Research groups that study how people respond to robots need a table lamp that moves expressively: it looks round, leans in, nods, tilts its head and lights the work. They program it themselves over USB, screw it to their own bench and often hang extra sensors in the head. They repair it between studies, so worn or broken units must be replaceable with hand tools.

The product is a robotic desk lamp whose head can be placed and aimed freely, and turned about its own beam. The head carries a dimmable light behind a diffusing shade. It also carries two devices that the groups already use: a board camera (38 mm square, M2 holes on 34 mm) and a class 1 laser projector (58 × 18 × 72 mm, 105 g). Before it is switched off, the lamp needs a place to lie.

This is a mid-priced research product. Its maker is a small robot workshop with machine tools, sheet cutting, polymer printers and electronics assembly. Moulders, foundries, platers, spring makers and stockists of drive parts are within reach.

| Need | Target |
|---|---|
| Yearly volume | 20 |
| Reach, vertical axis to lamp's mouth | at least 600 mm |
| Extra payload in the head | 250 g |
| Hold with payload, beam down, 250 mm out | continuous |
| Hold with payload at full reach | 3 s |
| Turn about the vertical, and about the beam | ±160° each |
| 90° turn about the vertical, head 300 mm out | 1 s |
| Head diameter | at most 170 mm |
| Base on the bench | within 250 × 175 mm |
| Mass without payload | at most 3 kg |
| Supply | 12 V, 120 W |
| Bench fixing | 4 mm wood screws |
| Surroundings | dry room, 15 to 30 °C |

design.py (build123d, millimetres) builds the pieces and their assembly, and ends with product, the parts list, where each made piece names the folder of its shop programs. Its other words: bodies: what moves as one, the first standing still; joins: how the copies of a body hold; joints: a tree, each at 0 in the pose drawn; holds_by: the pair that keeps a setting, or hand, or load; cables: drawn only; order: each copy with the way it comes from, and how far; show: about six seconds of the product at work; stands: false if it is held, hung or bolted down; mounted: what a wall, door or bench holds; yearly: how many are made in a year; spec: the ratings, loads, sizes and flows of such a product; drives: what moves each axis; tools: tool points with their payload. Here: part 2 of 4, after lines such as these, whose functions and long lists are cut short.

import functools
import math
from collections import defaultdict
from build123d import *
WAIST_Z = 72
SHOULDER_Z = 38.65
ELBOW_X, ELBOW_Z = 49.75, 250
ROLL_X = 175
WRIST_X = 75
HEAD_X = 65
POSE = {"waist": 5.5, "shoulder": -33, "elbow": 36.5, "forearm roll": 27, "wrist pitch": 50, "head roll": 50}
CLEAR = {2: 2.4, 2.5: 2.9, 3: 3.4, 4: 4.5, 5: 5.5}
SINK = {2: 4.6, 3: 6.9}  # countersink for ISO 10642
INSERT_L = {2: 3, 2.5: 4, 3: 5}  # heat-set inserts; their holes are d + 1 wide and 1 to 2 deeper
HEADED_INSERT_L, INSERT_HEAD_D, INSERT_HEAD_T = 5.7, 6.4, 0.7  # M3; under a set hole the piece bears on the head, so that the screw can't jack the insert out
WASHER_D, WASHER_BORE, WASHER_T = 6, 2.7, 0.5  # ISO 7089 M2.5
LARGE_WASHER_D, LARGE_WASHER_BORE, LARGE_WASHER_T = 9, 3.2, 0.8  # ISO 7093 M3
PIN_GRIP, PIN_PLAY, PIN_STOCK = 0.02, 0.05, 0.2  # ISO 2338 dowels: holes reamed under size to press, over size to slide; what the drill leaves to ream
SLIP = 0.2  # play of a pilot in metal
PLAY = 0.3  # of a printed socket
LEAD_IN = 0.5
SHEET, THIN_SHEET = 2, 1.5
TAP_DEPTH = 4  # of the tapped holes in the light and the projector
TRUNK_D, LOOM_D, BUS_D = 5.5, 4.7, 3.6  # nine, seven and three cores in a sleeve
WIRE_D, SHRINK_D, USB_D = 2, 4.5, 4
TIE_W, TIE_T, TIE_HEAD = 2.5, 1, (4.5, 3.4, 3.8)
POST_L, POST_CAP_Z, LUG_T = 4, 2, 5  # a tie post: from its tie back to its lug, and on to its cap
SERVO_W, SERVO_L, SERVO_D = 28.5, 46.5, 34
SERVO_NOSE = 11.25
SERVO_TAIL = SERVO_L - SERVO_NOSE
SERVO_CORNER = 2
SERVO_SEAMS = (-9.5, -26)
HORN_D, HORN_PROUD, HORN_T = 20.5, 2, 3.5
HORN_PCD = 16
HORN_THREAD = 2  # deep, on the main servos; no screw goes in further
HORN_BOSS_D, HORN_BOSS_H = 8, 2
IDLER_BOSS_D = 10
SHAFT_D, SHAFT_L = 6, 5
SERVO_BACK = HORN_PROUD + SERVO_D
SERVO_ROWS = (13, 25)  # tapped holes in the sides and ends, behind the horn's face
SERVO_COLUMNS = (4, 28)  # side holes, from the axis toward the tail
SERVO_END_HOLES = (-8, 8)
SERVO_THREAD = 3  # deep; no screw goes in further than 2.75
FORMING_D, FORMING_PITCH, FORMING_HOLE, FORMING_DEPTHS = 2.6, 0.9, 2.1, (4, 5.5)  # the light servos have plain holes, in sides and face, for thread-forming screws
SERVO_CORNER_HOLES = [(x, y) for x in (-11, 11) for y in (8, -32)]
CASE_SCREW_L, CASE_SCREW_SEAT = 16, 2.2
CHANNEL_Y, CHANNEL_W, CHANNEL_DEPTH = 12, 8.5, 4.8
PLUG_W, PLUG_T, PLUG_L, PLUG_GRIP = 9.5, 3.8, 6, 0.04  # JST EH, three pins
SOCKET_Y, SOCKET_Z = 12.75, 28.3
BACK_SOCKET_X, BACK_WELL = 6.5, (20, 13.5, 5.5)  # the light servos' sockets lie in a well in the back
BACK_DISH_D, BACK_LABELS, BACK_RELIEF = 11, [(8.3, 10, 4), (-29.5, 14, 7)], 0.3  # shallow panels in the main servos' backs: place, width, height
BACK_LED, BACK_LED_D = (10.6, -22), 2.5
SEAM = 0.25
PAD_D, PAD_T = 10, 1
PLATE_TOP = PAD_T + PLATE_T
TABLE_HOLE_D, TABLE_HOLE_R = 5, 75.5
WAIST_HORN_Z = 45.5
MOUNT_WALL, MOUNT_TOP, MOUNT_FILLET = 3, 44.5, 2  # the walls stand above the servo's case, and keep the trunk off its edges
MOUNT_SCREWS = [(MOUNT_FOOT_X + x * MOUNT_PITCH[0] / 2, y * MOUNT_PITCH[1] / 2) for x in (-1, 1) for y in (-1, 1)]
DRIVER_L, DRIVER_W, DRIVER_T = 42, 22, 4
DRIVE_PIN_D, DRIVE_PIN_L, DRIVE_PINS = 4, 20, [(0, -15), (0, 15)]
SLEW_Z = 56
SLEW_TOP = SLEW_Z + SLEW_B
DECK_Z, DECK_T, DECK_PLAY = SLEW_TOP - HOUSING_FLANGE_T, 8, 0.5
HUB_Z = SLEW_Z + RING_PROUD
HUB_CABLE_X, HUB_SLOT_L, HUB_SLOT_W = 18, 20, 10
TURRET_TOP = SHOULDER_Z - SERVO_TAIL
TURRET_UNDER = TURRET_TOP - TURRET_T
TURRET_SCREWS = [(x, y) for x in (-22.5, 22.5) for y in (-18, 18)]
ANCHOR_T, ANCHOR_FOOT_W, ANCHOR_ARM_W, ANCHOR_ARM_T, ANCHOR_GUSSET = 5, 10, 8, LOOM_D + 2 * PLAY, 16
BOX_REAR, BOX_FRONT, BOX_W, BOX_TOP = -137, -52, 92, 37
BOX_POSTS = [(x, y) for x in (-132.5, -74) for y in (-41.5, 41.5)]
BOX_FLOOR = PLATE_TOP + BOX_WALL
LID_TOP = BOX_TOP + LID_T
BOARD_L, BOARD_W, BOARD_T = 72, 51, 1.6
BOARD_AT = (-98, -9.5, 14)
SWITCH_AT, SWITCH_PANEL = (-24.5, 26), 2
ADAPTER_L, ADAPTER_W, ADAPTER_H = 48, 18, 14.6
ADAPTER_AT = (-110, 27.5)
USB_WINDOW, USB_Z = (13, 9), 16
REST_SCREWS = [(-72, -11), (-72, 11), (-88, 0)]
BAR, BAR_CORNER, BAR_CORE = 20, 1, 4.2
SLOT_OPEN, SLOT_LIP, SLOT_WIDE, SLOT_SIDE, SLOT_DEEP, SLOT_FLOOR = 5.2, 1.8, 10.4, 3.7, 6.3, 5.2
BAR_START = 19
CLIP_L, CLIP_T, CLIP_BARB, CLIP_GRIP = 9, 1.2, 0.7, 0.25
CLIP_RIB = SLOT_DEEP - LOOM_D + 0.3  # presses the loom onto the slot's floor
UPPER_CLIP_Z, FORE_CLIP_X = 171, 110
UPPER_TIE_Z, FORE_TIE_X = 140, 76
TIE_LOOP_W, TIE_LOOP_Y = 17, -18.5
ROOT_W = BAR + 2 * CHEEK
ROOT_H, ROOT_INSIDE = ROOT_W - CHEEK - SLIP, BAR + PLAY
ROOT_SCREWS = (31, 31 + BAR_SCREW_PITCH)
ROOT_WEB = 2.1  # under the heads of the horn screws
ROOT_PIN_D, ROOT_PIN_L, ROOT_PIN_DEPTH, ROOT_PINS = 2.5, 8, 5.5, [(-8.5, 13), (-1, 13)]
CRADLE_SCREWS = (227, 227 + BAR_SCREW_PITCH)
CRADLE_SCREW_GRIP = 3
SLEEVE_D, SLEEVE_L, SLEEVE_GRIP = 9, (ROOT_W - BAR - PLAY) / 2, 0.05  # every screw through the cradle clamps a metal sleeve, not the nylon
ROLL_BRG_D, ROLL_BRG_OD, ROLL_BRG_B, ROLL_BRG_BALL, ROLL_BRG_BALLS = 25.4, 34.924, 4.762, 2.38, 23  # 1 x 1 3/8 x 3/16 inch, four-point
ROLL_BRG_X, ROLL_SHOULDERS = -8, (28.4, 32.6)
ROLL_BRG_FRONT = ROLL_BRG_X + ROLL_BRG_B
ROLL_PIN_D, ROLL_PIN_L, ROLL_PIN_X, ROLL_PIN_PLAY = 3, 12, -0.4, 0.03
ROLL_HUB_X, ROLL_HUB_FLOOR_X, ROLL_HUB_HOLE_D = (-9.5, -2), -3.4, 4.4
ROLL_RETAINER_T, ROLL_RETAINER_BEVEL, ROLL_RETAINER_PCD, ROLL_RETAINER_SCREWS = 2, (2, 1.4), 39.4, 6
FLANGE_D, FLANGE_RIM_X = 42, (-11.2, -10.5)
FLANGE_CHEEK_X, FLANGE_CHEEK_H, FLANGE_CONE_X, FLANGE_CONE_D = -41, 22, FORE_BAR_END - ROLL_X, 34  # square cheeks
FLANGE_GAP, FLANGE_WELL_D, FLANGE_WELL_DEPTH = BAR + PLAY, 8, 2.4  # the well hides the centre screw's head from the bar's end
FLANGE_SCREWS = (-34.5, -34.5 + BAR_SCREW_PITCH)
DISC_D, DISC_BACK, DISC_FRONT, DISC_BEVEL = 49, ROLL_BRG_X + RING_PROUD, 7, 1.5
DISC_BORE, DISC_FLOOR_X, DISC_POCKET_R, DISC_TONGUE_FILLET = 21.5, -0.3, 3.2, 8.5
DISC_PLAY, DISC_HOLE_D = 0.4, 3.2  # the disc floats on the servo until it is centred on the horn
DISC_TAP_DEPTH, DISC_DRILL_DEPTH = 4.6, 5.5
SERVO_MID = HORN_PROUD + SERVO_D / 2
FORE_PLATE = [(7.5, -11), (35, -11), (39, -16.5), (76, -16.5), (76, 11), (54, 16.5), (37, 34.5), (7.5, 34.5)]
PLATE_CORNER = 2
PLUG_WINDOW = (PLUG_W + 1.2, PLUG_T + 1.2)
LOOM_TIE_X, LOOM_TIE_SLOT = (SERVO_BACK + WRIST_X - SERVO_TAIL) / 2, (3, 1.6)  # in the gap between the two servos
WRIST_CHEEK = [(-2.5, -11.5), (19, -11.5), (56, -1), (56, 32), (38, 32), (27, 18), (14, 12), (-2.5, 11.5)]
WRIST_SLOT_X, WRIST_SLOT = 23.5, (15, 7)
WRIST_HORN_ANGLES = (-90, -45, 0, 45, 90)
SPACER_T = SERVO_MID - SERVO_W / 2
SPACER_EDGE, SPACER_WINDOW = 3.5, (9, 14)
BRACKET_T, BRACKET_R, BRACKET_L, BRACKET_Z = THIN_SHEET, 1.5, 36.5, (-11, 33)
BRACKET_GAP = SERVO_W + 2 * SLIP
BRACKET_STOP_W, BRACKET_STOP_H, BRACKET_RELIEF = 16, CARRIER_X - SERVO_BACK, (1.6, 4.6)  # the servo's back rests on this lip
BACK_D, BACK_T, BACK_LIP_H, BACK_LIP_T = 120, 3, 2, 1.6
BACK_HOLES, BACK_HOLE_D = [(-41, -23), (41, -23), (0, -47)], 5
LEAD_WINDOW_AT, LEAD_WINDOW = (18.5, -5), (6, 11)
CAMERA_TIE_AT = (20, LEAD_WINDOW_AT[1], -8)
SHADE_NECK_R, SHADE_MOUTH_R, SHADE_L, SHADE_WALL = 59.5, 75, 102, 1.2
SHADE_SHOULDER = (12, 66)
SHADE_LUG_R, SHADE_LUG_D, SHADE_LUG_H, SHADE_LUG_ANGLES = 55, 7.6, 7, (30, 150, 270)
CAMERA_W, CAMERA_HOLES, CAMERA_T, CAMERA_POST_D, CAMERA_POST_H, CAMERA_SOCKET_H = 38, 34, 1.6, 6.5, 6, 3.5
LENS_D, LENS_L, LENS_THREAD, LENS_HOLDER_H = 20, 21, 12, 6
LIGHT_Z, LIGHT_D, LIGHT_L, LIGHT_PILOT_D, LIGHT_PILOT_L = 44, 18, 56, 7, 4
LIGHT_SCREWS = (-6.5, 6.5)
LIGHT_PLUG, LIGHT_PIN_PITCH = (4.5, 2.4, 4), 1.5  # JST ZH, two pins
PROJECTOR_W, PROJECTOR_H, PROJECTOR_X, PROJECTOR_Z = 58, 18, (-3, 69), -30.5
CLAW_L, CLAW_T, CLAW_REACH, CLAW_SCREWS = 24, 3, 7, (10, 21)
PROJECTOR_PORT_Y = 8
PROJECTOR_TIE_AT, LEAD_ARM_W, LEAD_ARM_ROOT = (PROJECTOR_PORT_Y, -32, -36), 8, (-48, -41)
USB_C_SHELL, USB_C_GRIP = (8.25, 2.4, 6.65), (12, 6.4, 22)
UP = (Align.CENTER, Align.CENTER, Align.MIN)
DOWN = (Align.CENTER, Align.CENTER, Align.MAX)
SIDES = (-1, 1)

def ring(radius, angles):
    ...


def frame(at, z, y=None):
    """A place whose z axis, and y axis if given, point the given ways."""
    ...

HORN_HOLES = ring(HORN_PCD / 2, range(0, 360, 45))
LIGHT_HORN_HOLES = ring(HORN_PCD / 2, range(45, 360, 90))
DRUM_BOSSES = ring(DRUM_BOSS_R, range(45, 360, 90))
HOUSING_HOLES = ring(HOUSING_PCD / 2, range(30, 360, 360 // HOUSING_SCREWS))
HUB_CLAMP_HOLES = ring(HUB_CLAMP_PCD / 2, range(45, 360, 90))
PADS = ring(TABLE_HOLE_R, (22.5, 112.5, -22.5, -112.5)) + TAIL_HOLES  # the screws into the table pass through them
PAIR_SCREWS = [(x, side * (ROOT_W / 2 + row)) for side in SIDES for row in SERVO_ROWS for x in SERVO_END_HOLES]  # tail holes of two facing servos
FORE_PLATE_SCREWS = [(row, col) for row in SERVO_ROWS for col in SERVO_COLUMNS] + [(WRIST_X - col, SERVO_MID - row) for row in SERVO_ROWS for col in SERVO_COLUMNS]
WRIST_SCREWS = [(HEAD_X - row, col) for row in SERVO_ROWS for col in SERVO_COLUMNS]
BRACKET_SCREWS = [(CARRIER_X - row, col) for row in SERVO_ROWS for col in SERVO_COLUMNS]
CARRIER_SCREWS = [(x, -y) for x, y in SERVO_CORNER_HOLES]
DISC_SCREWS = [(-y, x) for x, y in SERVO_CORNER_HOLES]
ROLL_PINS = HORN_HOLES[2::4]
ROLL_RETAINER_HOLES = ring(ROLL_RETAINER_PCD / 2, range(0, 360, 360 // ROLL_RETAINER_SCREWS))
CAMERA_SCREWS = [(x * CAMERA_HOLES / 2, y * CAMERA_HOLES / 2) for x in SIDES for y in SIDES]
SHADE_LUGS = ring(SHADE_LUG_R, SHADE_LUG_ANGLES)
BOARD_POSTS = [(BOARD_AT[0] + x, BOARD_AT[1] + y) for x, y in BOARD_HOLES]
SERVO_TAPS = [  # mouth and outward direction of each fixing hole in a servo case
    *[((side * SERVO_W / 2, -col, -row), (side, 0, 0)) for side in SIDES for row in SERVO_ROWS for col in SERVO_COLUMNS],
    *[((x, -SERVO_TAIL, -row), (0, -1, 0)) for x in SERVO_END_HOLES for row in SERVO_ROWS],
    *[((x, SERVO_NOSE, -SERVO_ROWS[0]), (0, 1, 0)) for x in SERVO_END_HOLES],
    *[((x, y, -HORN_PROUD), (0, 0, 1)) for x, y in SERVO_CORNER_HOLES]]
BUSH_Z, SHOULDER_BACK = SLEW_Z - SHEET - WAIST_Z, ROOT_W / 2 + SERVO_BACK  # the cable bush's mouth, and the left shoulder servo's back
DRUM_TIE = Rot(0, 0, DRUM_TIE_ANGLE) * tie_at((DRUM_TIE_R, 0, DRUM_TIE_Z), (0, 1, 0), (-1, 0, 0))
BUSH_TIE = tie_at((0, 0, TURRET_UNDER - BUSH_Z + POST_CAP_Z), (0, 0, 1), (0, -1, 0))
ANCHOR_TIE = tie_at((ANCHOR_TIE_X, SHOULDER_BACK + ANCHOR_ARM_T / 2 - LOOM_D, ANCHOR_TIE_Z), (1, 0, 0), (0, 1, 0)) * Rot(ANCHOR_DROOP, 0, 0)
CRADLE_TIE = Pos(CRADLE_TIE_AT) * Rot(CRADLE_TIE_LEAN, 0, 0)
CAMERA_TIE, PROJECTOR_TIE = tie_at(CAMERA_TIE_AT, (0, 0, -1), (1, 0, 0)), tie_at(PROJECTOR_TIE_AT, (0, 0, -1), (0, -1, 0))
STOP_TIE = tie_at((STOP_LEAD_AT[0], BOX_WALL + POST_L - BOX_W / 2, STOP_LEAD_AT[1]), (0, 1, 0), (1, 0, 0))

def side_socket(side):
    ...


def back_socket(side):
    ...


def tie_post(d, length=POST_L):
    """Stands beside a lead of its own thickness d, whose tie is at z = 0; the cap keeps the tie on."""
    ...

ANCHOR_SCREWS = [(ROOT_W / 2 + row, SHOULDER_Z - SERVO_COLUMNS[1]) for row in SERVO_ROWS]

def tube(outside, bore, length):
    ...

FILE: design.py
def make_roll_flange():
    """Built along z like the hub. Its nose bears on the inner ring, and the hub's pins clock it."""
    (rim_back, rim_front), nose, recess, floor, c = FLANGE_RIM_X, ROLL_SHOULDERS[0] / 2, (ROLL_BRG_D + SLIP) / 2, ROLL_HUB_X[0] - SLIP, LEAD_IN
    with BuildPart() as flange:
        with BuildSketch(Plane.XZ):
            Polygon((0, FLANGE_CONE_X), (FLANGE_CONE_D / 2, FLANGE_CONE_X), (FLANGE_D / 2, rim_back), (FLANGE_D / 2, rim_front), (nose, rim_front), (nose, ROLL_BRG_X), (recess, ROLL_BRG_X),
                    (recess, floor), (0, floor), align=None)
        revolve(axis=Axis.Z)
        with Locations(frame((0, 0, FLANGE_CONE_X), (0, 0, -1))):
            CounterBoreHole(CLEAR[4] / 2, FLANGE_WELL_D / 2, FLANGE_WELL_DEPTH)
        with Locations(*ROLL_PINS):
            Hole((ROLL_PIN_D + PIN_PLAY) / 2, -FLANGE_CONE_X)
        with BuildSketch(Plane.YZ):  # the two cheeks, with a lead-in for the bar
            inner, outer = FLANGE_GAP / 2, ROOT_W / 2
            Polygon((inner + c, FLANGE_CHEEK_X), (outer, FLANGE_CHEEK_X), (outer, FLANGE_CONE_X), (inner, FLANGE_CONE_X), (inner, FLANGE_CHEEK_X + c), align=None)
            mirror(about=Plane.YZ)
        extrude(amount=FLANGE_CHEEK_H / 2, both=True)
        with BuildSketch(Plane.XZ):
            with Locations(*[(0, z) for z in FLANGE_SCREWS]):
                Circle(CLEAR[5] / 2)
        extrude(amount=BAR, both=True, mode=Mode.SUBTRACT)
    return flange.part


def make_roll_retainer():
    """Built along z like the flange, whose cone it carries on. It clamps the outer ring in the disc."""
    back, (across, along) = ROLL_BRG_X - ROLL_RETAINER_T, ROLL_RETAINER_BEVEL
    with BuildPart() as retainer:
        with BuildSketch(Plane.XZ):
            Polygon((ROLL_SHOULDERS[1] / 2, back), (DISC_D / 2 - across, back), (DISC_D / 2, back + along), (DISC_D / 2, ROLL_BRG_X), (ROLL_SHOULDERS[1] / 2, ROLL_BRG_X), align=None)
        revolve(axis=Axis.Z)
        with Locations(*[frame((x, y, back), (0, 0, -1)) for x, y in ROLL_RETAINER_HOLES]):
            CounterSinkHole(CLEAR[2] / 2, SINK[2] / 2, counter_sink_angle=90)
    return retainer.part


DISC_TONGUE_R = SERVO_TAIL - max(DISC_SCREWS)[0]


def make_roll_disc():
    """Built along z like the flange; the servo's nose points to -x. The bore is H7 for the roll bearing."""
    seat, shoulder, rim = ROLL_BRG_OD / 2, ROLL_SHOULDERS[1] / 2, DISC_D / 2
    with BuildPart() as disc:
        with BuildSketch(Plane.XZ):
            Polygon((seat + PLAY, DISC_BACK), (rim, DISC_BACK), (rim, DISC_FRONT - DISC_BEVEL), (rim - DISC_BEVEL, DISC_FRONT), (DISC_BORE / 2, DISC_FRONT), (DISC_BORE / 2, DISC_FLOOR_X),
                    (shoulder, DISC_FLOOR_X), (shoulder, ROLL_BRG_FRONT), (seat, ROLL_BRG_FRONT), (seat, DISC_BACK + PLAY), align=None)
        revolve(axis=Axis.Z)
        with BuildSketch(Plane.XY.offset(DISC_FLOOR_X)):  # a tongue reaches the servo's tail, so that all four corner screws take the moment
            Circle(rim)
            Rectangle(SERVO_TAIL, SERVO_W, align=(Align.MIN, Align.CENTER))
            fillet(vertices().filter_by_position(Axis.X, 0, rim), DISC_TONGUE_FILLET)
            fillet(vertices().group_by(Axis.X)[-1], DISC_TONGUE_R)
            Circle(shoulder, mode=Mode.SUBTRACT)
        extrude(amount=HORN_PROUD - DISC_FLOOR_X)
        with BuildSketch(Plane.XY.offset(HORN_PROUD)):
            with Locations((-SERVO_NOSE - DISC_PLAY, 0)):
                RectangleRounded(SERVO_L, SERVO_W + 2 * DISC_PLAY, DISC_POCKET_R, align=(Align.MIN, Align.CENTER))
        extrude(amount=DISC_FRONT, mode=Mode.SUBTRACT)
        with Locations(*[(x, y, HORN_PROUD) for x, y in DISC_SCREWS]):
            Hole(DISC_HOLE_D / 2, HORN_PROUD - DISC_FLOOR_X)
        with Locations(*[(x, y, DISC_BACK) for x, y in ROLL_RETAINER_HOLES]):
            Cylinder(1, DISC_TAP_DEPTH, align=UP, mode=Mode.SUBTRACT)  # M2
            Cylinder(0.8, DISC_DRILL_DEPTH, align=UP, mode=Mode.SUBTRACT)
    return disc.part


def make_cable_clip():
    """Snaps over one face of a bar into the two slots beside it; its rib clamps the loom in the slot between them."""
    h, tip = BAR / 2, SLOT_OPEN / 2
    half = [(-h - CLIP_T, 0), (-h - CLIP_T, h + CLIP_T), (0, h + CLIP_T), (0, h), (-tip + 0.8, h - CLIP_BARB), (-tip, h - CLIP_BARB), (-tip, h - CLIP_GRIP), (-h, h),
            (-h, CLIP_T / 2), (CLIP_RIB - h, CLIP_T / 2), (CLIP_RIB - h, 0)]
    with BuildPart() as clip:
        with BuildSketch():
            Polygon(*half[::-1], align=None)
            mirror(about=Plane.XZ)
        extrude(amount=CLIP_L / 2, both=True)
    return clip.part


# ================================================================ Wrist
def make_forearm_plate():
    with BuildPart() as plate:
        with BuildSketch():
            Polygon(*FORE_PLATE, align=None)
            fillet(vertices(), PLATE_CORNER)
            with Locations(*FORE_PLATE_SCREWS):
                Circle(CLEAR[2.5] / 2, mode=Mode.SUBTRACT)
            with Locations(Location((SOCKET_Z, SOCKET_Y), 90), Location((WRIST_X - SOCKET_Y, SERVO_MID - SOCKET_Z))):
                RectangleRounded(*PLUG_WINDOW, 1, mode=Mode.SUBTRACT)
            with Locations(*[(LOOM_TIE_X, side * (LOOM_D + TIE_T) / 2) for side in SIDES]):
                RectangleRounded(*LOOM_TIE_SLOT, SLIP, mode=Mode.SUBTRACT)
        extrude(amount=THIN_SHEET)
    return plate.part


def wrist_cheek(boss):
    with BuildPart() as cheek:
        with BuildSketch():
            Polygon(*WRIST_CHEEK, align=None)
            fillet(vertices().filter_by_position(Axis.X, 0, HEAD_X), 1.5 * PLATE_CORNER)
            fillet(vertices().group_by(Axis.X)[0], 1)
            SlotCenterPoint((-boss, 0), (0, 0), boss + SLIP, mode=Mode.SUBTRACT)  # a fork centres it on the boss
            with Locations(*ring(HORN_PCD / 2, WRIST_HORN_ANGLES)):
                Circle(CLEAR[2] / 2, mode=Mode.SUBTRACT)
            with Locations(*WRIST_SCREWS):
                Circle(CLEAR[2.5] / 2, mode=Mode.SUBTRACT)
            with Locations((WRIST_SLOT_X, 1)):
                RectangleRounded(*WRIST_SLOT, 2, mode=Mode.SUBTRACT)
        extrude(amount=SHEET)
    return cheek.part


def make_wrist_cheek():
    return wrist_cheek(IDLER_BOSS_D)


def make_horn_cheek():
    return wrist_cheek(HORN_BOSS_D)


def make_wrist_spacer():
    middle = (HEAD_X - sum(SERVO_ROWS) / 2, sum(SERVO_COLUMNS) / 2)
    with BuildPart() as spacer:
        with BuildSketch():
            with Locations(middle):
                RectangleRounded(SERVO_ROWS[1] - SERVO_ROWS[0] + 2 * SPACER_EDGE, SERVO_COLUMNS[1] - SERVO_COLUMNS[0] + 2 * SPACER_EDGE, SPACER_EDGE - 0.5)
                RectangleRounded(*SPACER_WINDOW, 2, mode=Mode.SUBTRACT)
            with Locations(*WRIST_SCREWS):
                Circle(CLEAR[2.5] / 2, mode=Mode.SUBTRACT)
        extrude(amount=SPACER_T)
    return spacer.part


# ================================================================ Head: built along z, with x to the left and y up
def make_head_bracket():
    outer, (low, high), (relief_w, relief_l) = BRACKET_GAP + 2 * BRACKET_T, BRACKET_Z, BRACKET_RELIEF
    with BuildPart() as bracket:
        with BuildSketch(Plane.XZ.offset(-high)) as section:
            Rectangle(outer, BRACKET_L, align=(Align.CENTER, Align.MIN))
            fillet(section.vertices().group_by(Axis.Y)[0], BRACKET_R + BRACKET_T)
            with Locations((0, BRACKET_T)):
                RectangleRounded(BRACKET_GAP, 2 * BRACKET_L, BRACKET_R, align=(Align.CENTER, Align.MIN), mode=Mode.SUBTRACT)
        extrude(amount=high - low)
        fillet(bracket.edges().filter_by(Axis.X).group_by(Axis.Z)[-1], PLATE_CORNER)
        with BuildSketch():
            Circle((HORN_BOSS_D + SLIP) / 2)
            with Locations(*LIGHT_HORN_HOLES):
                Circle(CLEAR[2] / 2)
            with Locations(*[(side * (BRACKET_STOP_W + relief_w) / 2, high) for side in SIDES]):
                SlotOverall(2 * relief_l, relief_w, rotation=90)
            with Locations((0, high)):
                Rectangle(BRACKET_STOP_W + relief_w, 2 * (BRACKET_R + BRACKET_T))
        extrude(amount=BRACKET_T, mode=Mode.SUBTRACT)
        with BuildSketch(Plane.YZ):  # the lip, bent up between two reliefs
            with BuildLine():
                bend, inner = high - BRACKET_R - BRACKET_T, high - BRACKET_T
                FilletPolyline((bend - BRACKET_T, 0), (high, 0), (high, BRACKET_STOP_H), radius=BRACKET_R + BRACKET_T)
                FilletPolyline((bend - BRACKET_T, BRACKET_T), (inner, BRACKET_T), (inner, BRACKET_STOP_H), radius=BRACKET_R)
                Line((bend - BRACKET_T, 0), (bend - BRACKET_T, BRACKET_T))
                Line((inner, BRACKET_STOP_H), (high, BRACKET_STOP_H))
            make_face()
        extrude(amount=BRACKET_STOP_W / 2, both=True)
        with BuildSketch(Plane.YZ):
            with Locations(*[(y, z) for z, y in BRACKET_SCREWS]):
                Circle(CLEAR[2.5] / 2)
        extrude(amount=outer, both=True, mode=Mode.SUBTRACT)
    return bracket.part


def make_back_plate():
    lip = SHADE_NECK_R - SHADE_WALL - PLAY
    window, window_at = (PROJECTOR_W + 2 * PLAY, PROJECTOR_H + 2 * PLAY), (-PLAY, PROJECTOR_Z)  # the projector lies against the left claw
    camera_post, projector_post = tie_post(USB_D, -CAMERA_TIE_AT[2]), tie_post(USB_D)
    with BuildPart() as plate:
        Cylinder(BACK_D / 2, BACK_T, align=UP)
        chamfer(plate.edges().sort_by(Axis.Z)[0], LEAD_IN)
        with BuildSketch(Plane.XY.offset(BACK_T)):  # lip that centres the shade; its gaps clock the shade's lugs
            Circle(lip)
            Circle(lip - BACK_LIP_T, mode=Mode.SUBTRACT)
            with PolarLocations(SHADE_LUG_R, len(SHADE_LUG_ANGLES), SHADE_LUG_ANGLES[0]):
                Rectangle(2 * SHADE_LUG_D, SHADE_LUG_D + 4 * PLAY, mode=Mode.SUBTRACT)
        extrude(amount=BACK_LIP_H)
        with BuildSketch(Plane.XY.offset(BACK_T)):  # two claws round the projector's edges
            with Locations(window_at):
                RectangleRounded(window[0] + 2 * CLAW_T, window[1] + 2 * CLAW_T, CLAW_T)
                Rectangle(PROJECTOR_W - 2 * CLAW_REACH, 2 * PROJECTOR_H, mode=Mode.SUBTRACT)
        extrude(amount=CLAW_L)
        chamfer(plate.edges().group_by(Axis.Z)[-1].filter_by(Axis.Y).filter_by_position(Axis.X, -PROJECTOR_W / 2, PROJECTOR_W / 2), 2)
        with Locations(*[(x, y, BACK_T) for x, y in CAMERA_SCREWS]):
            Cylinder(CAMERA_POST_D / 2, CAMERA_POST_H, align=UP)
        with Locations(*[(x, y, BACK_T + CAMERA_POST_H) for x, y in CAMERA_SCREWS]):
            Cylinder(1.5, INSERT_L[2] + 1.5, align=DOWN, mode=Mode.SUBTRACT)
        with BuildSketch():
            with Locations(window_at):
                RectangleRounded(*window, 1)
        extrude(amount=BACK_T + CLAW_L, mode=Mode.SUBTRACT)
        with BuildSketch():
            Circle(SHAFT_D / 2 + 1)
            with Locations(*CARRIER_SCREWS, *SHADE_LUGS):
                Circle(CLEAR[2.5] / 2)
            with Locations(*BACK_HOLES):
                Circle(BACK_HOLE_D / 2)
            with Locations((0, LIGHT_Z)):
                Circle(LIGHT_PILOT_D / 2 + PLAY)
            with Locations(*[(x, LIGHT_Z) for x in LIGHT_SCREWS]):
                Circle(CLEAR[2] / 2)
            with Locations(LEAD_WINDOW_AT):
                RectangleRounded(*LEAD_WINDOW, 1)
        extrude(amount=BACK_T, mode=Mode.SUBTRACT)
        with Locations(*[frame((PROJECTOR_W / 2, PROJECTOR_Z, z), (1, 0, 0)) for z in CLAW_SCREWS]):
            Cylinder(CLEAR[3] / 2, CLAW_T, align=UP, mode=Mode.SUBTRACT)
        with BuildSketch(Plane.YZ.offset(PROJECTOR_PORT_Y)):  # an arm reaches past the projector's plug
            y, z, tip = PROJECTOR_TIE_AT[1] - USB_D, PROJECTOR_TIE_AT[2] + POST_L, USB_D / 2 + SLIP
            Polygon((y - tip, z), (y + tip, z), (LEAD_ARM_ROOT[1], 0), (LEAD_ARM_ROOT[0], 0), align=None)
        extrude(amount=LEAD_ARM_W / 2, both=True)
        for place, post in ((CAMERA_TIE, camera_post), (PROJECTOR_TIE, projector_post)):  # each head lead is tied to a post of its own
            with Locations(place):
                add(post)
    return plate.part

def make_shade():
    """A short neck, a shoulder of two equal arcs and a straight skirt."""
    start, end = SHADE_SHOULDER
    middle = Vector((SHADE_NECK_R + SHADE_MOUTH_R) / 2, (start + end) / 2)
    slope = 2 * math.atan((SHADE_MOUTH_R - SHADE_NECK_R) / (end - start))
    with BuildPart() as shade:
        with BuildSketch(Plane.XZ):
            with BuildLine():
                for wall in (0, SHADE_WALL):
                    neck, mouth, turn = SHADE_NECK_R - wall, SHADE_MOUTH_R - wall, middle + Vector(-math.cos(slope), math.sin(slope)) * wall
                    Line((neck, 0), (neck, start))
                    TangentArc((neck, start), turn, tangent=(0, 1))
                    TangentArc((mouth, end), turn, tangent=(0, -1))
                    Line((mouth, end), (mouth, SHADE_L))
                Line((SHADE_NECK_R, 0), (SHADE_NECK_R - SHADE_WALL, 0))
                Line((SHADE_MOUTH_R, SHADE_L), (SHADE_MOUTH_R - SHADE_WALL, SHADE_L))
            make_face()
        revolve(axis=Axis.Z)
        with BuildSketch():
            with PolarLocations(SHADE_LUG_R, len(SHADE_LUG_ANGLES), SHADE_LUG_ANGLES[0]):
                Circle(SHADE_LUG_D / 2)
                Rectangle(SHADE_NECK_R - SHADE_LUG_R - SHADE_WALL / 2, SHADE_LUG_D, align=(Align.MIN, Align.CENTER))
        extrude(amount=SHADE_LUG_H)
        with Locations(*SHADE_LUGS):
            Cylinder(1.75, INSERT_L[2.5] + 1.5, align=UP, mode=Mode.SUBTRACT)
    return shade.part


# ================================================================ Bought units
def servo_shell(sockets, idler=False):
    """Front, middle and back shell, with the output's seat and two keyed JST EH sockets."""
    with BuildPart() as case:
        with BuildSketch(Plane.XY.offset(-HORN_PROUD)):
            with Locations((0, SERVO_NOSE - SERVO_L / 2)):
                Rectangle(SERVO_W, SERVO_L)
            chamfer(vertices(), SERVO_CORNER)
        extrude(amount=-SERVO_D)
        chamfer(case.edges().filter_by(Plane.XY), 0.4)
        for z in SERVO_SEAMS:
            with BuildSketch(Plane.XY.offset(z)):
                with Locations((0, SERVO_NOSE - SERVO_L / 2)):
                    Rectangle(SERVO_W + 1, SERVO_L + 1)
                    RectangleRounded(SERVO_W - 2 * SEAM, SERVO_L - 2 * SEAM, 2 * SERVO_CORNER, mode=Mode.SUBTRACT)
            extrude(amount=-SEAM, mode=Mode.SUBTRACT)
        with Locations((0, 0, -HORN_PROUD), *[frame((0, 0, -SERVO_BACK), (0, 0, -1))] * idler):
            CounterBoreHole(SHAFT_D / 2 + 0.03, HORN_D / 2 + 0.2, HORN_T - HORN_PROUD + 0.05, HORN_T - HORN_PROUD + SHAFT_L + 0.5)
        if not idler:
            with Locations(frame((0, 0, -SERVO_BACK), (0, 0, -1))):
                CounterBoreHole(1.5, BACK_DISH_D / 2, BACK_RELIEF, 1.5)
        with Locations(*[sockets(side) for side in SIDES]):
            Box(PLUG_T, PLUG_W, PLUG_L, align=DOWN, mode=Mode.SUBTRACT)
            with Locations((0, PLUG_W / 2, 0)):
                Box(1, 1, PLUG_L, align=DOWN, mode=Mode.SUBTRACT)
    return case.part


def main_servo_case(idler):
    """The wrist's servo has an idler, and a cover over its back channel."""
    shell = servo_shell(side_socket, idler)
    with BuildPart() as case:
        add(shell)
        with Locations(*[frame(at, way) for at, way in SERVO_TAPS]):
            Cylinder(1.25, SERVO_THREAD + 0.5, align=DOWN, mode=Mode.SUBTRACT)  # M2.5
        with Locations(*[frame((x, y, -SERVO_BACK), (0, 0, -1)) for x, y in SERVO_CORNER_HOLES]):
            CounterBoreHole(1.25, 2.6, CASE_SCREW_SEAT, CASE_SCREW_SEAT + CASE_SCREW_L + 1)
        with BuildSketch(Plane.XY.offset(-SERVO_BACK)):  # label panels, the status lamp's window and the cover's seams
            for y, width, height in BACK_LABELS[idler:]:
                with Locations((0, y)):
                    RectangleRounded(width, height, LEAD_IN)
            with Locations(BACK_LED):
                Circle(BACK_LED_D / 2)
            with Locations(*[(0, side * CHANNEL_W / 2 - CHANNEL_Y) for side in SIDES]):
                Rectangle(SERVO_W, SEAM)
        extrude(amount=BACK_RELIEF, mode=Mode.SUBTRACT)
        if not idler:
            with Locations((0, -CHANNEL_Y, -SERVO_BACK)):
                Box(SERVO_W, CHANNEL_W + SEAM, CHANNEL_DEPTH, align=UP, mode=Mode.SUBTRACT)
    return case.part


def make_servo_case():
    return main_servo_case(idler=False)


def make_wrist_servo_case():
    return main_servo_case(idler=True)


def make_head_servo_case():
    shell, (side_depth, face_depth) = servo_shell(back_socket), FORMING_DEPTHS
    with BuildPart() as case:
        add(shell)
        with Locations(*[frame(at, way) for at, way in SERVO_TAPS]):
            Cylinder(FORMING_HOLE / 2, side_depth, align=DOWN, mode=Mode.SUBTRACT)
        with Locations(*[(x, y, -HORN_PROUD) for x, y in SERVO_CORNER_HOLES]):
            Cylinder(FORMING_HOLE / 2, face_depth, align=DOWN, mode=Mode.SUBTRACT)
        with Locations((0, -SOCKET_Y, -SERVO_BACK)):
            Box(*BACK_WELL, align=UP, mode=Mode.SUBTRACT)
        with BuildSketch(Plane.XZ.offset(SERVO_TAIL)):  # two grooves along the tail
            with Locations(*[(x, -sum(SERVO_ROWS) / 2) for x in SERVO_END_HOLES]):
                Rectangle(1.6, SERVO_ROWS[1] - SERVO_ROWS[0] - 4)
        extrude(amount=-0.6, mode=Mode.SUBTRACT)
    return case.part


def make_gripper_servo():
    case = make_head_servo_case()
    with BuildPart() as servo:
        add(case)
        Cylinder(SHAFT_D / 2, HORN_T + SHAFT_L + 1, align=DOWN)
    return servo.part


def horn(holes, depth=HORN_THREAD + 0.6, boss=HORN_BOSS_D, hollow=False):
    with BuildPart() as disc:
        Cylinder(HORN_D / 2, HORN_T, align=DOWN)
        Cylinder(boss / 2, HORN_BOSS_H, align=UP)
        chamfer(disc.edges().sort_by(Axis.Z)[-1], 0.3)
        Cylinder(SHAFT_D / 2, HORN_T + SHAFT_L, align=DOWN)
        with Locations(*holes):
            Cylinder(1, depth, align=DOWN, mode=Mode.SUBTRACT)  # M2
        with BuildSketch(Plane.XY.offset(HORN_BOSS_H)):
            Circle(2) if hollow else RegularPolygon(1, 6, major_radius=False)
        extrude(amount=-3, mode=Mode.SUBTRACT)
    return disc.part


def make_servo_horn():
    return horn(HORN_HOLES)


def make_light_servo_horn():
    return horn(LIGHT_HORN_HOLES, HORN_T)


def make_wrist_idler():
    return horn(HORN_HOLES, boss=IDLER_BOSS_D, hollow=True)


def make_bus_plug():
    with BuildPart() as plug:
        Box(PLUG_T + PLUG_GRIP, PLUG_W, PLUG_L, align=DOWN)
        with Locations((0, PLUG_W / 2, 0)):
            Box(0.9, 0.9, PLUG_L, align=DOWN)
    return plug.part


def bearing_ring(bore, outside, width, ball, outer):
    """A ring of a thin-section ball bearing, on z = 0."""
    pitch = (bore + outside) / 2
    inner_d, outer_d = (pitch + 0.6 * ball, outside) if outer else (bore, pitch - 0.6 * ball)
    with BuildPart() as race:
        with BuildSketch(Plane.XZ):
            with Locations(((inner_d + outer_d) / 4, width / 2)):
                Rectangle((outer_d - inner_d) / 2, width)
            chamfer(vertices(), width * 0.04)
            with Locations((pitch / 2, width / 2)):
                Circle(ball * 0.52, mode=Mode.SUBTRACT)
        revolve(axis=Axis.Z)
    return race.part


def bearing_balls(bore, outside, width, ball, count):
    pitch = (bore + outside) / 2
    with BuildPart() as balls:
        with BuildSketch(Plane.XZ):  # cage
            with Locations((pitch / 2, width / 2 + ball * 0.2)):
                Rectangle(ball * 0.35, ball * 0.8)
        revolve(axis=Axis.Z)
        with Locations((0, 0, width / 2)), PolarLocations(pitch / 2, count):
            Sphere(ball / 2)
    return balls.part


def make_serial_adapter():
    with BuildPart() as adapter:
        Box(ADAPTER_L, ADAPTER_W, ADAPTER_H, align=UP)
        fillet(adapter.edges().filter_by(Axis.Z), 2)
        with Locations(frame((-ADAPTER_L / 2, 0, USB_Z - BOX_FLOOR), (-1, 0, 0), (0, 0, 1))):
            Box(*USB_C_SHELL, align=DOWN, mode=Mode.SUBTRACT)
        with Locations(frame((ADAPTER_L / 2, 0, ADAPTER_H - 4), (1, 0, 0), (0, 1, 0))):
            Box(PLUG_T, PLUG_W, PLUG_L, align=DOWN, mode=Mode.SUBTRACT)
            with Locations((0, PLUG_W / 2, 0)):
                Box(1, 1, PLUG_L, align=DOWN, mode=Mode.SUBTRACT)
    return adapter.part


ROCKER_SWITCH_L = 21  # rim length, in front of the panel
ROCKER_SWITCH_W = 15  # rim width
ROCKER_SWITCH_RIM = 2  # rim thickness
ROCKER_SWITCH_CUT_L = 19.2  # cut-out length
ROCKER_SWITCH_CUT_W = 13  # cut-out width
ROCKER_SWITCH_PANEL_MIN = 0.8  # thinnest panel
ROCKER_SWITCH_PANEL_MAX = 2.5  # thickest panel
ROCKER_SWITCH_DEPTH = 12.5  # body depth behind the panel's front, without the tabs
ROCKER_SWITCH_TILT = 10  # tilt of the rocker to either side
ROCKER_SWITCH_TAB_W = 4.8  # width of the push-on tabs
ROCKER_SWITCH_TAB_L = 7.5  # length of the tabs
ROCKER_SWITCH_TABS = [[0, 0], [7, 0]]  # tabs' places, x and y


def make_rocker_switch_housing():
    with BuildPart() as housing:
        with Locations((0, 0, ROCKER_SWITCH_RIM / 2)):
            Box(ROCKER_SWITCH_L, ROCKER_SWITCH_W, ROCKER_SWITCH_RIM)
        fillet(housing.edges().filter_by(Axis.Z), 1)
        chamfer(housing.faces().sort_by(Axis.Z)[-1].edges(), 0.5)
        with Locations((0, 0, -ROCKER_SWITCH_DEPTH / 2)):
            Box(ROCKER_SWITCH_CUT_L - 0.3, ROCKER_SWITCH_CUT_W - 0.3, ROCKER_SWITCH_DEPTH)
        with BuildSketch(Plane.XZ):  # snap wedges at both ends; their slopes take every panel thickness
            end = ROCKER_SWITCH_CUT_L / 2 - 0.2
            Polygon((end, -ROCKER_SWITCH_PANEL_MIN), (end + 0.75, -ROCKER_SWITCH_PANEL_MAX - 0.4), (end, -ROCKER_SWITCH_DEPTH * 0.65), align=None)
            mirror(about=Plane.YZ)
        extrude(amount=ROCKER_SWITCH_CUT_W * 0.22, both=True)
        with Locations((0, 0, -2.5 - ROCKER_SWITCH_L / 10)):  # well for the rocker
            Box(ROCKER_SWITCH_CUT_L - 2.3, ROCKER_SWITCH_CUT_W - 1.7, ROCKER_SWITCH_L, align=(Align.CENTER, Align.CENTER, Align.MIN), mode=Mode.SUBTRACT)
        with Locations(Location((0, 0, ROCKER_SWITCH_RIM / 2), (90, 0, 0))):
            Cylinder(0.65, ROCKER_SWITCH_CUT_W - 0.8, mode=Mode.SUBTRACT)  # the rocker's pivots snap in here
        with Locations(*[(x, y, -ROCKER_SWITCH_DEPTH - ROCKER_SWITCH_TAB_L / 2) for x, y in ROCKER_SWITCH_TABS]):
            Box(0.8, ROCKER_SWITCH_TAB_W, ROCKER_SWITCH_TAB_L)
        with Locations(*[Location((x, y, -ROCKER_SWITCH_DEPTH - ROCKER_SWITCH_TAB_L * 0.6), (0, 90, 0)) for x, y in ROCKER_SWITCH_TABS]):
            Cylinder(ROCKER_SWITCH_TAB_W / 7, 2, mode=Mode.SUBTRACT)
    return housing.part


def make_rocker_switch_rocker():
    r, slope = ROCKER_SWITCH_CUT_L / 2 - 1.3, math.tan(math.radians(ROCKER_SWITCH_TILT))
    top = ROCKER_SWITCH_RIM / 2 + 0.3  # height of the V's bottom above the pivot
    with BuildPart() as level:
        with BuildSketch(Plane.XZ):
            Circle(r)
            Polygon((0, top), (r, top + r * slope), (r, -2), (-r, -2), (-r, top + r * slope), align=None, mode=Mode.INTERSECT)
        extrude(amount=ROCKER_SWITCH_CUT_W / 2 - 1, both=True)
        with Locations(Location((0, 0, 0), (90, 0, 0))):
            Cylinder(0.6, ROCKER_SWITCH_CUT_W - 0.9)
        with BuildSketch(Plane(Location((0.55 * r, 0, top + 0.55 * r * slope), (0, -ROCKER_SWITCH_TILT, 0)))):
            Rectangle(r * 0.4, 0.6)  # I: on
        extrude(amount=-0.2, mode=Mode.SUBTRACT)
        with BuildSketch(Plane(Location((-0.55 * r, 0, top + 0.55 * r * slope), (0, ROCKER_SWITCH_TILT, 0)))):
            Circle(r * 0.2)  # O: off
            Circle(r * 0.2 - 0.5, mode=Mode.SUBTRACT)
        extrude(amount=-0.2, mode=Mode.SUBTRACT)
    with BuildPart() as rocker:  # drawn off, its O end pressed
        with Locations(Location((0, 0, ROCKER_SWITCH_RIM / 2), (0, -ROCKER_SWITCH_TILT, 0))):
            add(level.part)
    return rocker.part


def make_camera_board():
    with BuildPart() as board:
        with BuildSketch():
            RectangleRounded(CAMERA_W, CAMERA_W, 1.5)
            with Locations(*CAMERA_SCREWS):
                Circle(1.1, mode=Mode.SUBTRACT)
        extrude(amount=CAMERA_T)
        with Locations((0, 0, CAMERA_T)):
            Box(17, 17, LENS_HOLDER_H, align=UP)
            Cylinder(LENS_THREAD / 2, LENS_HOLDER_H, align=UP, mode=Mode.SUBTRACT)  # S-mount, M12 x 0.5
            with Locations((-8, -14), (1, -14), (9, -14), (-14, 3), (14, -3), (0, 14)):
                Box(5, 3, 1, align=UP)
        with Locations(LEAD_WINDOW_AT):
            Box(5, 9, CAMERA_SOCKET_H, align=DOWN)  # USB socket
    return board.part


def make_camera_lens():
    with BuildPart() as lens:
        Cylinder(LENS_THREAD / 2, LENS_HOLDER_H - 2, align=DOWN)
        Cylinder(LENS_D / 2 - 2, 4, align=UP)
        with Locations((0, 0, 4)):
            Cylinder(LENS_D / 2, LENS_L - 4, align=UP)
        fillet(lens.edges().sort_by(Axis.Z)[-1], 1)
        with Locations((0, 0, LENS_L)):
            Cone(4, LENS_D / 2 - 3, 3, align=DOWN, mode=Mode.SUBTRACT)
    return lens.part


def make_light():
    with BuildPart() as light:
        Cylinder(LIGHT_D / 2, LIGHT_L, align=UP)
        chamfer(light.edges().sort_by(Axis.Z)[-1], 0.6)
        Cylinder(LIGHT_PILOT_D / 2, LIGHT_PILOT_L, align=DOWN)
        chamfer(light.edges().sort_by(Axis.Z)[0], PLAY)
        with Locations(frame((0, 0, -LIGHT_PILOT_L), (0, 0, -1), (0, 1, 0))):  # keyed socket in the pilot, reached from behind the back plate
            Box(*LIGHT_PLUG, align=DOWN, mode=Mode.SUBTRACT)
            with Locations((0, LIGHT_PLUG[1] / 2, 0)):
                Box(1, 1, LIGHT_PLUG[2], align=DOWN, mode=Mode.SUBTRACT)
        with Locations(*[(x, 0) for x in LIGHT_SCREWS]):
            Cylinder(1, TAP_DEPTH, align=UP, mode=Mode.SUBTRACT)  # M2
        with Locations((0, 0, LIGHT_L)):
            Cone(3, LIGHT_D / 2 - 2, 6, align=DOWN, mode=Mode.SUBTRACT)  # reflector
    return light.part


def make_light_plug():
    with BuildPart() as plug:
        Box(*(Vector(LIGHT_PLUG) + (PLUG_GRIP, 0, 0)), align=DOWN)
        with Locations((0, LIGHT_PLUG[1] / 2, 0)):
            Box(0.9, 0.9, LIGHT_PLUG[2], align=DOWN)
    return plug.part


def make_projector():
    tail, nose = PROJECTOR_X
    with BuildPart() as projector:
        with BuildSketch(Plane.XY.offset(tail)):
            RectangleRounded(PROJECTOR_W, PROJECTOR_H, 4)
        extrude(amount=nose - tail)
        chamfer(projector.edges().filter_by(Plane.XY), 1)
        with BuildSketch(Plane.XY.offset(nose)):
            RectangleRounded(PROJECTOR_W - 5, PROJECTOR_H - 5, 2)
        extrude(amount=-0.6, mode=Mode.SUBTRACT)
        with Locations((4, 0, nose)):
            Box(11, 8, 3, align=DOWN, mode=Mode.SUBTRACT)  # beam window
        with Locations((PROJECTOR_PORT_Y, 0, tail)):
            Box(*USB_C_SHELL, align=UP, mode=Mode.SUBTRACT)
        with Locations(*[frame((PROJECTOR_W / 2, 0, z), (1, 0, 0)) for z in CLAW_SCREWS]):
            Cylinder(1.5, TAP_DEPTH, align=DOWN, mode=Mode.SUBTRACT)  # M3
    return projector.part


def make_projector_plug():
    with BuildPart() as plug:
        Box(*USB_C_GRIP, align=DOWN)
        fillet(plug.edges().filter_by(Axis.Z), 2)
        Box(*(Vector(USB_C_SHELL) + (0, PLUG_GRIP, 0)), align=UP)
    return plug.part


def make_cable_tie():
    """Drawn round a bar along z and the two head leads on its right side."""
    with BuildPart() as tie:
        with BuildSketch():
            for grow, mode in ((TIE_T, Mode.ADD), (0, Mode.SUBTRACT)):
                h, w, far = BAR / 2 + grow, TIE_LOOP_W / 2 + grow, TIE_LOOP_Y - grow
                with BuildSketch(mode=mode):
                    Polygon((h, h), (-h, h), (-h, -h), (-w, far), (w, far), (h, -h), align=None)
                    fillet(vertices(), BAR_CORNER + grow)
        extrude(amount=TIE_W / 2, both=True)
        with Locations((-TIE_LOOP_W / 2, TIE_LOOP_Y - 2.2, 0)):  # head and trimmed tail
            Box(5, 3.6, 4.7)
            Box(7, TIE_T, TIE_W, align=(Align.MAX, Align.CENTER, Align.CENTER))
    return tie.part


def pair_tie(d):
    """Drawn tight round two things of thickness d, which lie along z: a lead and its post, or two leads."""
    with BuildPart() as tie:
        with BuildSketch():
            SlotCenterToCenter(d, d + 2 * TIE_T)
            SlotCenterToCenter(d, d, mode=Mode.SUBTRACT)
        extrude(amount=TIE_W / 2, both=True)
        with Locations((0, d / 2 + TIE_T / 2, 0)):
            Box(*TIE_HEAD, align=(Align.CENTER, Align.MIN, Align.CENTER))
    return tie.part


def make_loom_tie():
    """Drawn tight round the loom, which lies along z, and through two slots of the plate above it."""
    with BuildPart() as tie:
        with BuildSketch():
            for grow, mode in ((TIE_T, Mode.ADD), (0, Mode.SUBTRACT)):
                with BuildSketch(mode=mode):
                    Circle(LOOM_D / 2 + grow)
                    Rectangle(LOOM_D + 2 * grow, LOOM_D / 2 + THIN_SHEET + grow, align=(Align.CENTER, Align.MIN))
        extrude(amount=TIE_W / 2, both=True)
        with Locations((0, -(LOOM_D + TIE_T) / 2, 0)):
            Box(*TIE_HEAD, align=(Align.CENTER, Align.MAX, Align.CENTER))
    return tie.part


def make_pad():
    return tube(PAD_D, TABLE_HOLE_D, PAD_T)


# ================================================================ Standard parts
HEADS = {"ISO4762": {2: (3.8, 2, 1.5), 2.5: (4.5, 2.5, 2)}, "ISO7380": {2.5: (4.7, 1.4, 1.5), 3: (5.7, 1.65, 2), 4: (7.6, 2.2, 2.5), 5: (9.5, 2.75, 3)},
         "ISO10642": {2: (4.5, 1.24, 1.3), 3: (6.72, 1.86, 2)}, "ISO7045": {2.5: (5, 2.1, 0.7), FORMING_D: (4.5, 1.7, 0.7)}}  # diameter, height, key


@functools.cache
def screw(standard, d, length):
    across, high, key = HEADS[standard][d]
    r, rim, top = d / 2, across / 2, 0 if standard == "ISO10642" else high
    with BuildPart() as body:
        with BuildSketch(Plane.XZ):
            with BuildLine():
                shank = [(0, top), (0, -length), (0.76 * r, -length), (r, 0.24 * r - length)]
                if standard == "ISO10642":
                    Polyline(*shank, (r, -high), (rim, 0), close=True)
                elif standard == "ISO4762":
                    Polyline(*shank, (r, 0), (rim, 0), (rim, 0.9 * high), (rim - 0.1 * high, high), close=True)
                else:
                    Polyline((0.45 * rim, high), *shank, (r, 0), (rim, 0), (rim, 0.2 * high))
                    RadiusArc((rim, 0.2 * high), (0.45 * rim, high), -rim)
            make_face()
        revolve(axis=Axis.Z)
        with BuildSketch(Plane.XY.offset(top)):
            if standard == "ISO7045":
                with PolarLocations(0, 2, 0, 180):
                    Rectangle(d, key)
            else:
                RegularPolygon(key / 2, 6, major_radius=False)
        extrude(amount=-0.6 * high, mode=Mode.SUBTRACT)
    return body.part


@functools.cache
def insert(d):
    with BuildPart() as bush:
        Cylinder(d / 2 + 0.5, INSERT_L[d], align=DOWN)
        Hole(d / 2)
    return bush.part


def make_headed_insert():
    with BuildPart() as bush:
        Cylinder(2, HEADED_INSERT_L, align=DOWN)
        Cylinder(INSERT_HEAD_D / 2, INSERT_HEAD_T, align=DOWN)
        Hole(1.5)  # M3
    return bush.part


def dowel(d, length):
    with BuildPart() as pin:
        Cylinder(d / 2, length, align=UP)
        chamfer(pin.edges().filter_by(GeomType.CIRCLE), d / 10)
    return pin.part


THUMB_SCREW_D = 3  # thread diameter, major
THUMB_SCREW_PITCH = 0.5  # thread pitch, coarse
THUMB_SCREW_L = 8  # length under the head or collar
THUMB_SCREW_HEAD = 10  # head diameter
THUMB_SCREW_K = 4.5  # height of the knurled disc
THUMB_SCREW_H = 8.5  # height over the seat, with the collar
THUMB_SCREW_COLLAR = 6.5  # collar diameter; hidden in the disc in the low form
THUMB_SCREW_N = 28  # grooves of the knurl


def make_thumb_screw_screw():
    top = (Align.CENTER, Align.CENTER, Align.MAX)
    with BuildPart() as screw:
        with Locations((0, 0, THUMB_SCREW_H)):
            Cylinder(THUMB_SCREW_HEAD / 2, THUMB_SCREW_K, align=top)
        chamfer(screw.edges(), THUMB_SCREW_K * 0.12)
        with Locations((0, 0, THUMB_SCREW_H - THUMB_SCREW_K / 2)), PolarLocations(THUMB_SCREW_HEAD / 2, THUMB_SCREW_N):
            Box(0.6, 0.6, THUMB_SCREW_K, rotation=(0, 0, 45), mode=Mode.SUBTRACT)  # straight knurl
        with Locations((0, 0, THUMB_SCREW_H - THUMB_SCREW_K / 2)):
            Cylinder(THUMB_SCREW_COLLAR / 2, THUMB_SCREW_H - THUMB_SCREW_K / 2, align=top)
        Cylinder(THUMB_SCREW_D / 2, THUMB_SCREW_L, align=top)
        chamfer(screw.faces().sort_by(Axis.Z)[0].edges(), THUMB_SCREW_PITCH * 0.6)
    return screw.part


def make_slot_nut():
    width, thick, edge, neck, rib, end, length, ball = 8, 3.7, 2.4, 4.8, 0.8, 4, 11.5, 2
    half = [(neck / 2, rib), (neck / 2, 0), (width / 2, 0), (width / 2, -edge), (width / 2 - thick + edge, -thick)]
    with BuildPart() as nut:
        with BuildSketch(Plane.YZ.offset(-end)):
            Polygon(*half[::-1], *[(-y, z) for y, z in half], align=None)
        extrude(amount=length)
        with Locations((length - end - ball / 2 - 0.6, 0, SLOT_LIP - SLOT_DEEP + ball / 2)):
            Sphere(ball / 2)  # sprung ball
        Cylinder(2.5, 4 * thick, mode=Mode.SUBTRACT)
    return nut.part


# ================================================================ Links and places
X, Y, Z = Vector(1, 0, 0), Vector(0, 1, 0), Vector(0, 0, 1)
LINK = {"base": Rot(0, 0, -90)}
JOINTS = []
for name, link, origin, axis in [("waist", "turret", (0, 0, WAIST_Z), Z), ("shoulder", "upper arm", (0, 0, SHOULDER_Z), Y), ("elbow", "rear forearm", (ELBOW_X, 0, ELBOW_Z), Y),
                                 ("forearm roll", "front forearm", (ROLL_X, 0, 0), X), ("wrist pitch", "wrist", (WRIST_X, 0, 0), Y), ("head roll", "head", (HEAD_X, 0, 0), X)]:
    JOINTS.append((name, list(LINK)[-1], link, axis))
    LINK[link] = LINK[list(LINK)[-1]] * Pos(origin) * Rot(*(axis * POSE[name]))
LINK["rocker"] = LINK["base"]


def point(link, at):
    return [round(v, 3) for v in (LINK[link] * Pos(at)).position]


def way(link, along):
    return [round(v, 5) for v in (LINK[link] * Pos(along)).position - LINK[link].position]


PLACES = defaultdict(list)  # piece: places of its copies
STEPS = defaultdict(list)  # step of assembly: its copies
BODIES = defaultdict(list)
WHERE = {}


def put(step, piece, link, *places):
    for place in places:
        PLACES[piece].append(LINK[link] * place)
        copy = f"{piece}-{len(PLACES[piece])}"
        WHERE[copy] = LINK[link] * place
        STEPS[step].append(copy)
        BODIES[link].append(copy)


def facing(along, *points):
    return [frame(p, along) for p in points]


def put_servo(name, link, at, horn_link, horn_at, case="Servo case", output="Servo horn"):
    put(name, case, link, at)
    put(name, output, horn_link, horn_at)
    if output == "Servo horn":
        put(name + " case screws", "Case screw", link, *[at * frame((x, y, CASE_SCREW_SEAT - SERVO_BACK), -Z) for x, y in SERVO_CORNER_HOLES])


def put_horn_screws(step, piece, link, horn_at, grip, holes=HORN_HOLES):
    put(step, piece, link, *[horn_at * Pos(x, y, grip) for x, y in holes])


def put_washed(step, piece, link, *places, washer="Washer M2.5", thickness=WASHER_T):
    """Screws into a servo's case, each on a washer."""
    put(f"washers of {step}", washer, link, *places)
    put(step, piece, link, *[place * Pos(0, 0, thickness) for place in places])


TIES = {"Trunk tie": TRUNK_D, "Anchor tie": LOOM_D, "Lead tie": USB_D}  # the thickness of the lead that each holds
TIED = {}  # step: its link, the lead's place there, and the piece with the post


def put_tie(step, piece, link, place, host, turned=0):
    put(step, piece, link, place * Pos(TIES[piece] / 2, 0, 0) * Rot(0, 0, turned))
    TIED[step] = link, place, host


def put_bar_screws(name, link, along, stations, tail):
    """M5 screws through both cheeks into slot nuts; tail is the way each nut's long end points."""
    for side in SIDES:
        put(f"{name} nuts", "Slot nut", link, *[Plane(along * s + Y * side * (BAR / 2 - SLOT_LIP), x_dir=along * tail, z_dir=Y * side).location for s in stations])
        put(f"{name} screws {side}", "Screw M5x8", link, *facing(Y * side, *[along * s + Y * side * ROOT_W / 2 for s in stations]))


# Base
put("base plate", "Base plate", "base", Pos(0, 0, PAD_T))
put("pads", "Pad", "base", *[Pos(x, y) for x, y in PADS])
for step, spots in (("mount", MOUNT_SCREWS), ("drum", DRUM_BOSSES), ("box", BOX_POSTS)):
    put(f"{step} foot inserts", "Insert M3", "base", *facing(-Z, *[(x, y, PLATE_TOP) for x, y in spots]))
    put(f"{step} screws", "Countersunk screw M3x10", "base", *facing(-Z, *[(x, y, PAD_T + 0.09) for x, y in spots]))
WAIST_SERVO = frame((0, 0, WAIST_HORN_Z), Z, X)
WAIST_HORN = frame((0, 0, WAIST_HORN_Z - WAIST_Z), Z, X)
put("mount", "Waist mount", "base", Pos())
put_tie("drum tie", "Trunk tie", "base", DRUM_TIE, "Waist mount")
put_servo("waist servo", "base", WAIST_SERVO, "turret", WAIST_HORN)
for side in SIDES:
    put_washed(f"waist servo screws {side}", "Screw M2.5x6", "base", *facing(Y * side, *[(-col, side * (SERVO_W / 2 + MOUNT_WALL), WAIST_HORN_Z - row) for row in SERVO_ROWS for col in SERVO_COLUMNS]))
put("waist plug", "Bus plug", "base", WAIST_SERVO * side_socket(-1))
put("drum", "Drum", "base", Pos())
put("deck inserts", "Headed insert M3", "base", *[Pos(x, y, DECK_Z) for x, y in HOUSING_HOLES])
put("housing", "Bearing housing", "base", Pos(0, 0, SLEW_Z))
put("slewing bearing", "Slewing outer ring", "base", Pos(0, 0, SLEW_Z))
put("slewing bearing", "Slewing balls", "base", Pos(0, 0, SLEW_Z))
put("slewing bearing", "Slewing inner ring", "turret", Pos(0, 0, SLEW_Z - WAIST_Z))
put("retainer", "Bearing retainer", "base", Pos(0, 0, SLEW_TOP))
put("retainer screws", "Screw M3x10", "base", *[Pos(x, y, SLEW_TOP + SHEET) for x, y in HOUSING_HOLES])

# Electronics box
put("box", "Electronics box", "base", Pos())
put_tie("stop tie", "Lead tie", "base", STOP_TIE, "Electronics box")
put("lid inserts", "Insert M3", "base", *[Pos(x, y, BOX_TOP) for x, y in BOX_POSTS])
put("board inserts", "Insert M2.5", "base", *[Pos(x, y, BOARD_AT[2]) for x, y in BOARD_POSTS])
put("board", "Hub board", "base", Pos(BOARD_AT))
put("board screws", "Screw M2.5x6", "base", *[Pos(x, y, BOARD_AT[2] + BOARD_T) for x, y in BOARD_POSTS])
put("adapter", "Serial adapter", "base", Pos(*ADAPTER_AT, BOX_FLOOR))
put("adapter plug", "Bus plug", "base", frame((ADAPTER_AT[0] + ADAPTER_L / 2, ADAPTER_AT[1], BOX_FLOOR + ADAPTER_H - 4), X, Y))
SWITCH, ROCKER_PIVOT = frame((BOX_REAR, *SWITCH_AT), -X, Z), Pos(0, 0, ROCKER_SWITCH_RIM / 2)
put("switch", "Switch housing", "base", SWITCH)
put("switch", "Switch rocker", "rocker", SWITCH * ROCKER_PIVOT * Rot(0, 2 * ROCKER_SWITCH_TILT, 0) * ROCKER_PIVOT.inverse())
put("lid", "Box lid", "base", Pos(0, 0, BOX_TOP))
put("rest", "Arm rest", "base", Pos())
put("rest inserts", "Insert M3", "base", *facing(-Z, *[(x, y, LID_TOP) for x, y in REST_SCREWS]))
put("rest screws", "Screw M3x8", "base", *facing(-Z, *[(x, y, BOX_TOP) for x, y in REST_SCREWS]))
put("thumb screws", "Thumb screw", "base", *[Pos(x, y, LID_TOP) for x, y in BOX_POSTS])

# Turret
put("driver", "Waist driver", "turret", Pos(0, 0, WAIST_HORN_Z - WAIST_Z))
put("hub", "Waist hub", "turret", Pos(0, 0, HUB_Z - WAIST_Z))
put("hub pins", "Drive pin", "turret", *facing(-Z, *[(x, y, WAIST_HORN_Z + DRIVE_PIN_L - WAIST_Z) for x, y in DRIVE_PINS]))
put("hub clamp", "Hub clamp", "turret", Pos(0, 0, SLEW_Z - SHEET - WAIST_Z))
put("hub clamp screws", "Screw M3x6", "turret", *facing(-Z, *[(x, y, SLEW_Z - SHEET - WAIST_Z) for x, y in HUB_CLAMP_HOLES]))
put_horn_screws("waist horn screws", "Screw M2x6", "turret", WAIST_HORN, DRIVER_T)
put("turret plate", "Turret plate", "turret", Pos(0, 0, TURRET_UNDER))
put("bush", "Cable bush", "turret", Pos(HUB_CABLE_X, 0, BUSH_Z))
put_tie("bush tie", "Trunk tie", "turret", Pos(HUB_CABLE_X, 0, BUSH_Z) * BUSH_TIE, "Cable bush")
put("turret screws", "Screw M3x8", "turret", *[Pos(x, y, TURRET_TOP) for x, y in TURRET_SCREWS])
put_washed("shoulder pair screws", "Screw M2.5x6", "turret", *facing(-Z, *[(x, y, TURRET_UNDER) for x, y in PAIR_SCREWS]))
put("anchor", "Loom anchor", "turret", Pos())
put_washed("anchor screws", "Screw M2.5x8", "turret", *facing(-X, *[(-SERVO_W / 2 - ANCHOR_T, y, z) for y, z in ANCHOR_SCREWS]))
put_tie("anchor tie", "Anchor tie", "turret", ANCHOR_TIE, "Loom anchor", turned=180)

# Shoulder and elbow: two servos face each other across a root block
PLUGGED = {"shoulder": {-1: [-1], 1: [-1, 1]}, "elbow": {-1: [-1], 1: [1]}}  # which sockets of the right and the left servo have a plug
BLOCK_SIDE, SERVO_AT = {"shoulder": -1, "elbow": 1}, {}

for joint, link, centre, nose, arm, along in (("shoulder", "turret", Z * SHOULDER_Z, Z, "upper arm", Z), ("elbow", "upper arm", Vector(ELBOW_X, 0, ELBOW_Z), X, "rear forearm", X)):
    for side in SIDES:
        servo_at, horn_at = frame(centre + Y * side * ROOT_W / 2, Y * -side, nose), frame(Y * side * ROOT_W / 2, Y * -side, along)
        SERVO_AT[joint, side] = link, servo_at
        put_servo(f"{joint} servo {side}", link, servo_at, arm, horn_at)
        put(f"{joint} root {side}", "Root block" if side == BLOCK_SIDE[joint] else "Root cheek", arm, horn_at)
        put_horn_screws(f"{joint} horn screws {side}", "Screw M2x4", arm, horn_at, ROOT_WEB)
        put(f"{joint} plug {side}", "Bus plug", link, *[servo_at * side_socket(socket) for socket in PLUGGED[joint][side]])
        if side == BLOCK_SIDE[joint]:
            put(f"{joint} pins", "Root pin", arm, *[horn_at * Pos(x, y, ROOT_H - ROOT_PIN_DEPTH) for x, y in ROOT_PINS])
    put(f"{joint} bush", "Nose bush", arm, frame(along * -ROOT_W / 2, -along, along.cross(Y)))
    put_bar_screws(f"{joint} root", arm, along, ROOT_SCREWS, -1)

# Upper arm
put("upper bar", "Upper arm bar", "upper arm", Pos(0, 0, BAR_START))
put("cradle", "Elbow cradle", "upper arm", Pos())
put_tie("cradle tie", "Anchor tie", "upper arm", CRADLE_TIE, "Elbow cradle")
put_bar_screws("cradle", "upper arm", Z, CRADLE_SCREWS, -1)
for side in SIDES:
    put(f"cradle sleeves {side}", "Cradle sleeve", "upper arm", *facing(Y * side, *[(0, side * (ROOT_W / 2 - SLEEVE_L), z) for z in CRADLE_SCREWS]))
put("floor sleeves", "Floor sleeve", "upper arm", *facing(-X, *[(ELBOW_X - SERVO_TAIL, y, ELBOW_Z + z) for z, y in PAIR_SCREWS]))
put_washed("elbow pair screws", "Screw M2.5x6", "upper arm", *facing(-X, *[(ELBOW_X - SERVO_TAIL - CRADLE_SCREW_GRIP, y, ELBOW_Z + z) for z, y in PAIR_SCREWS]),
           washer="Large washer", thickness=LARGE_WASHER_T)
put("upper clip", "Cable clip", "upper arm", Pos(0, 0, UPPER_CLIP_Z))
put("upper tie", "Cable tie", "upper arm", Pos(0, 0, UPPER_TIE_Z))
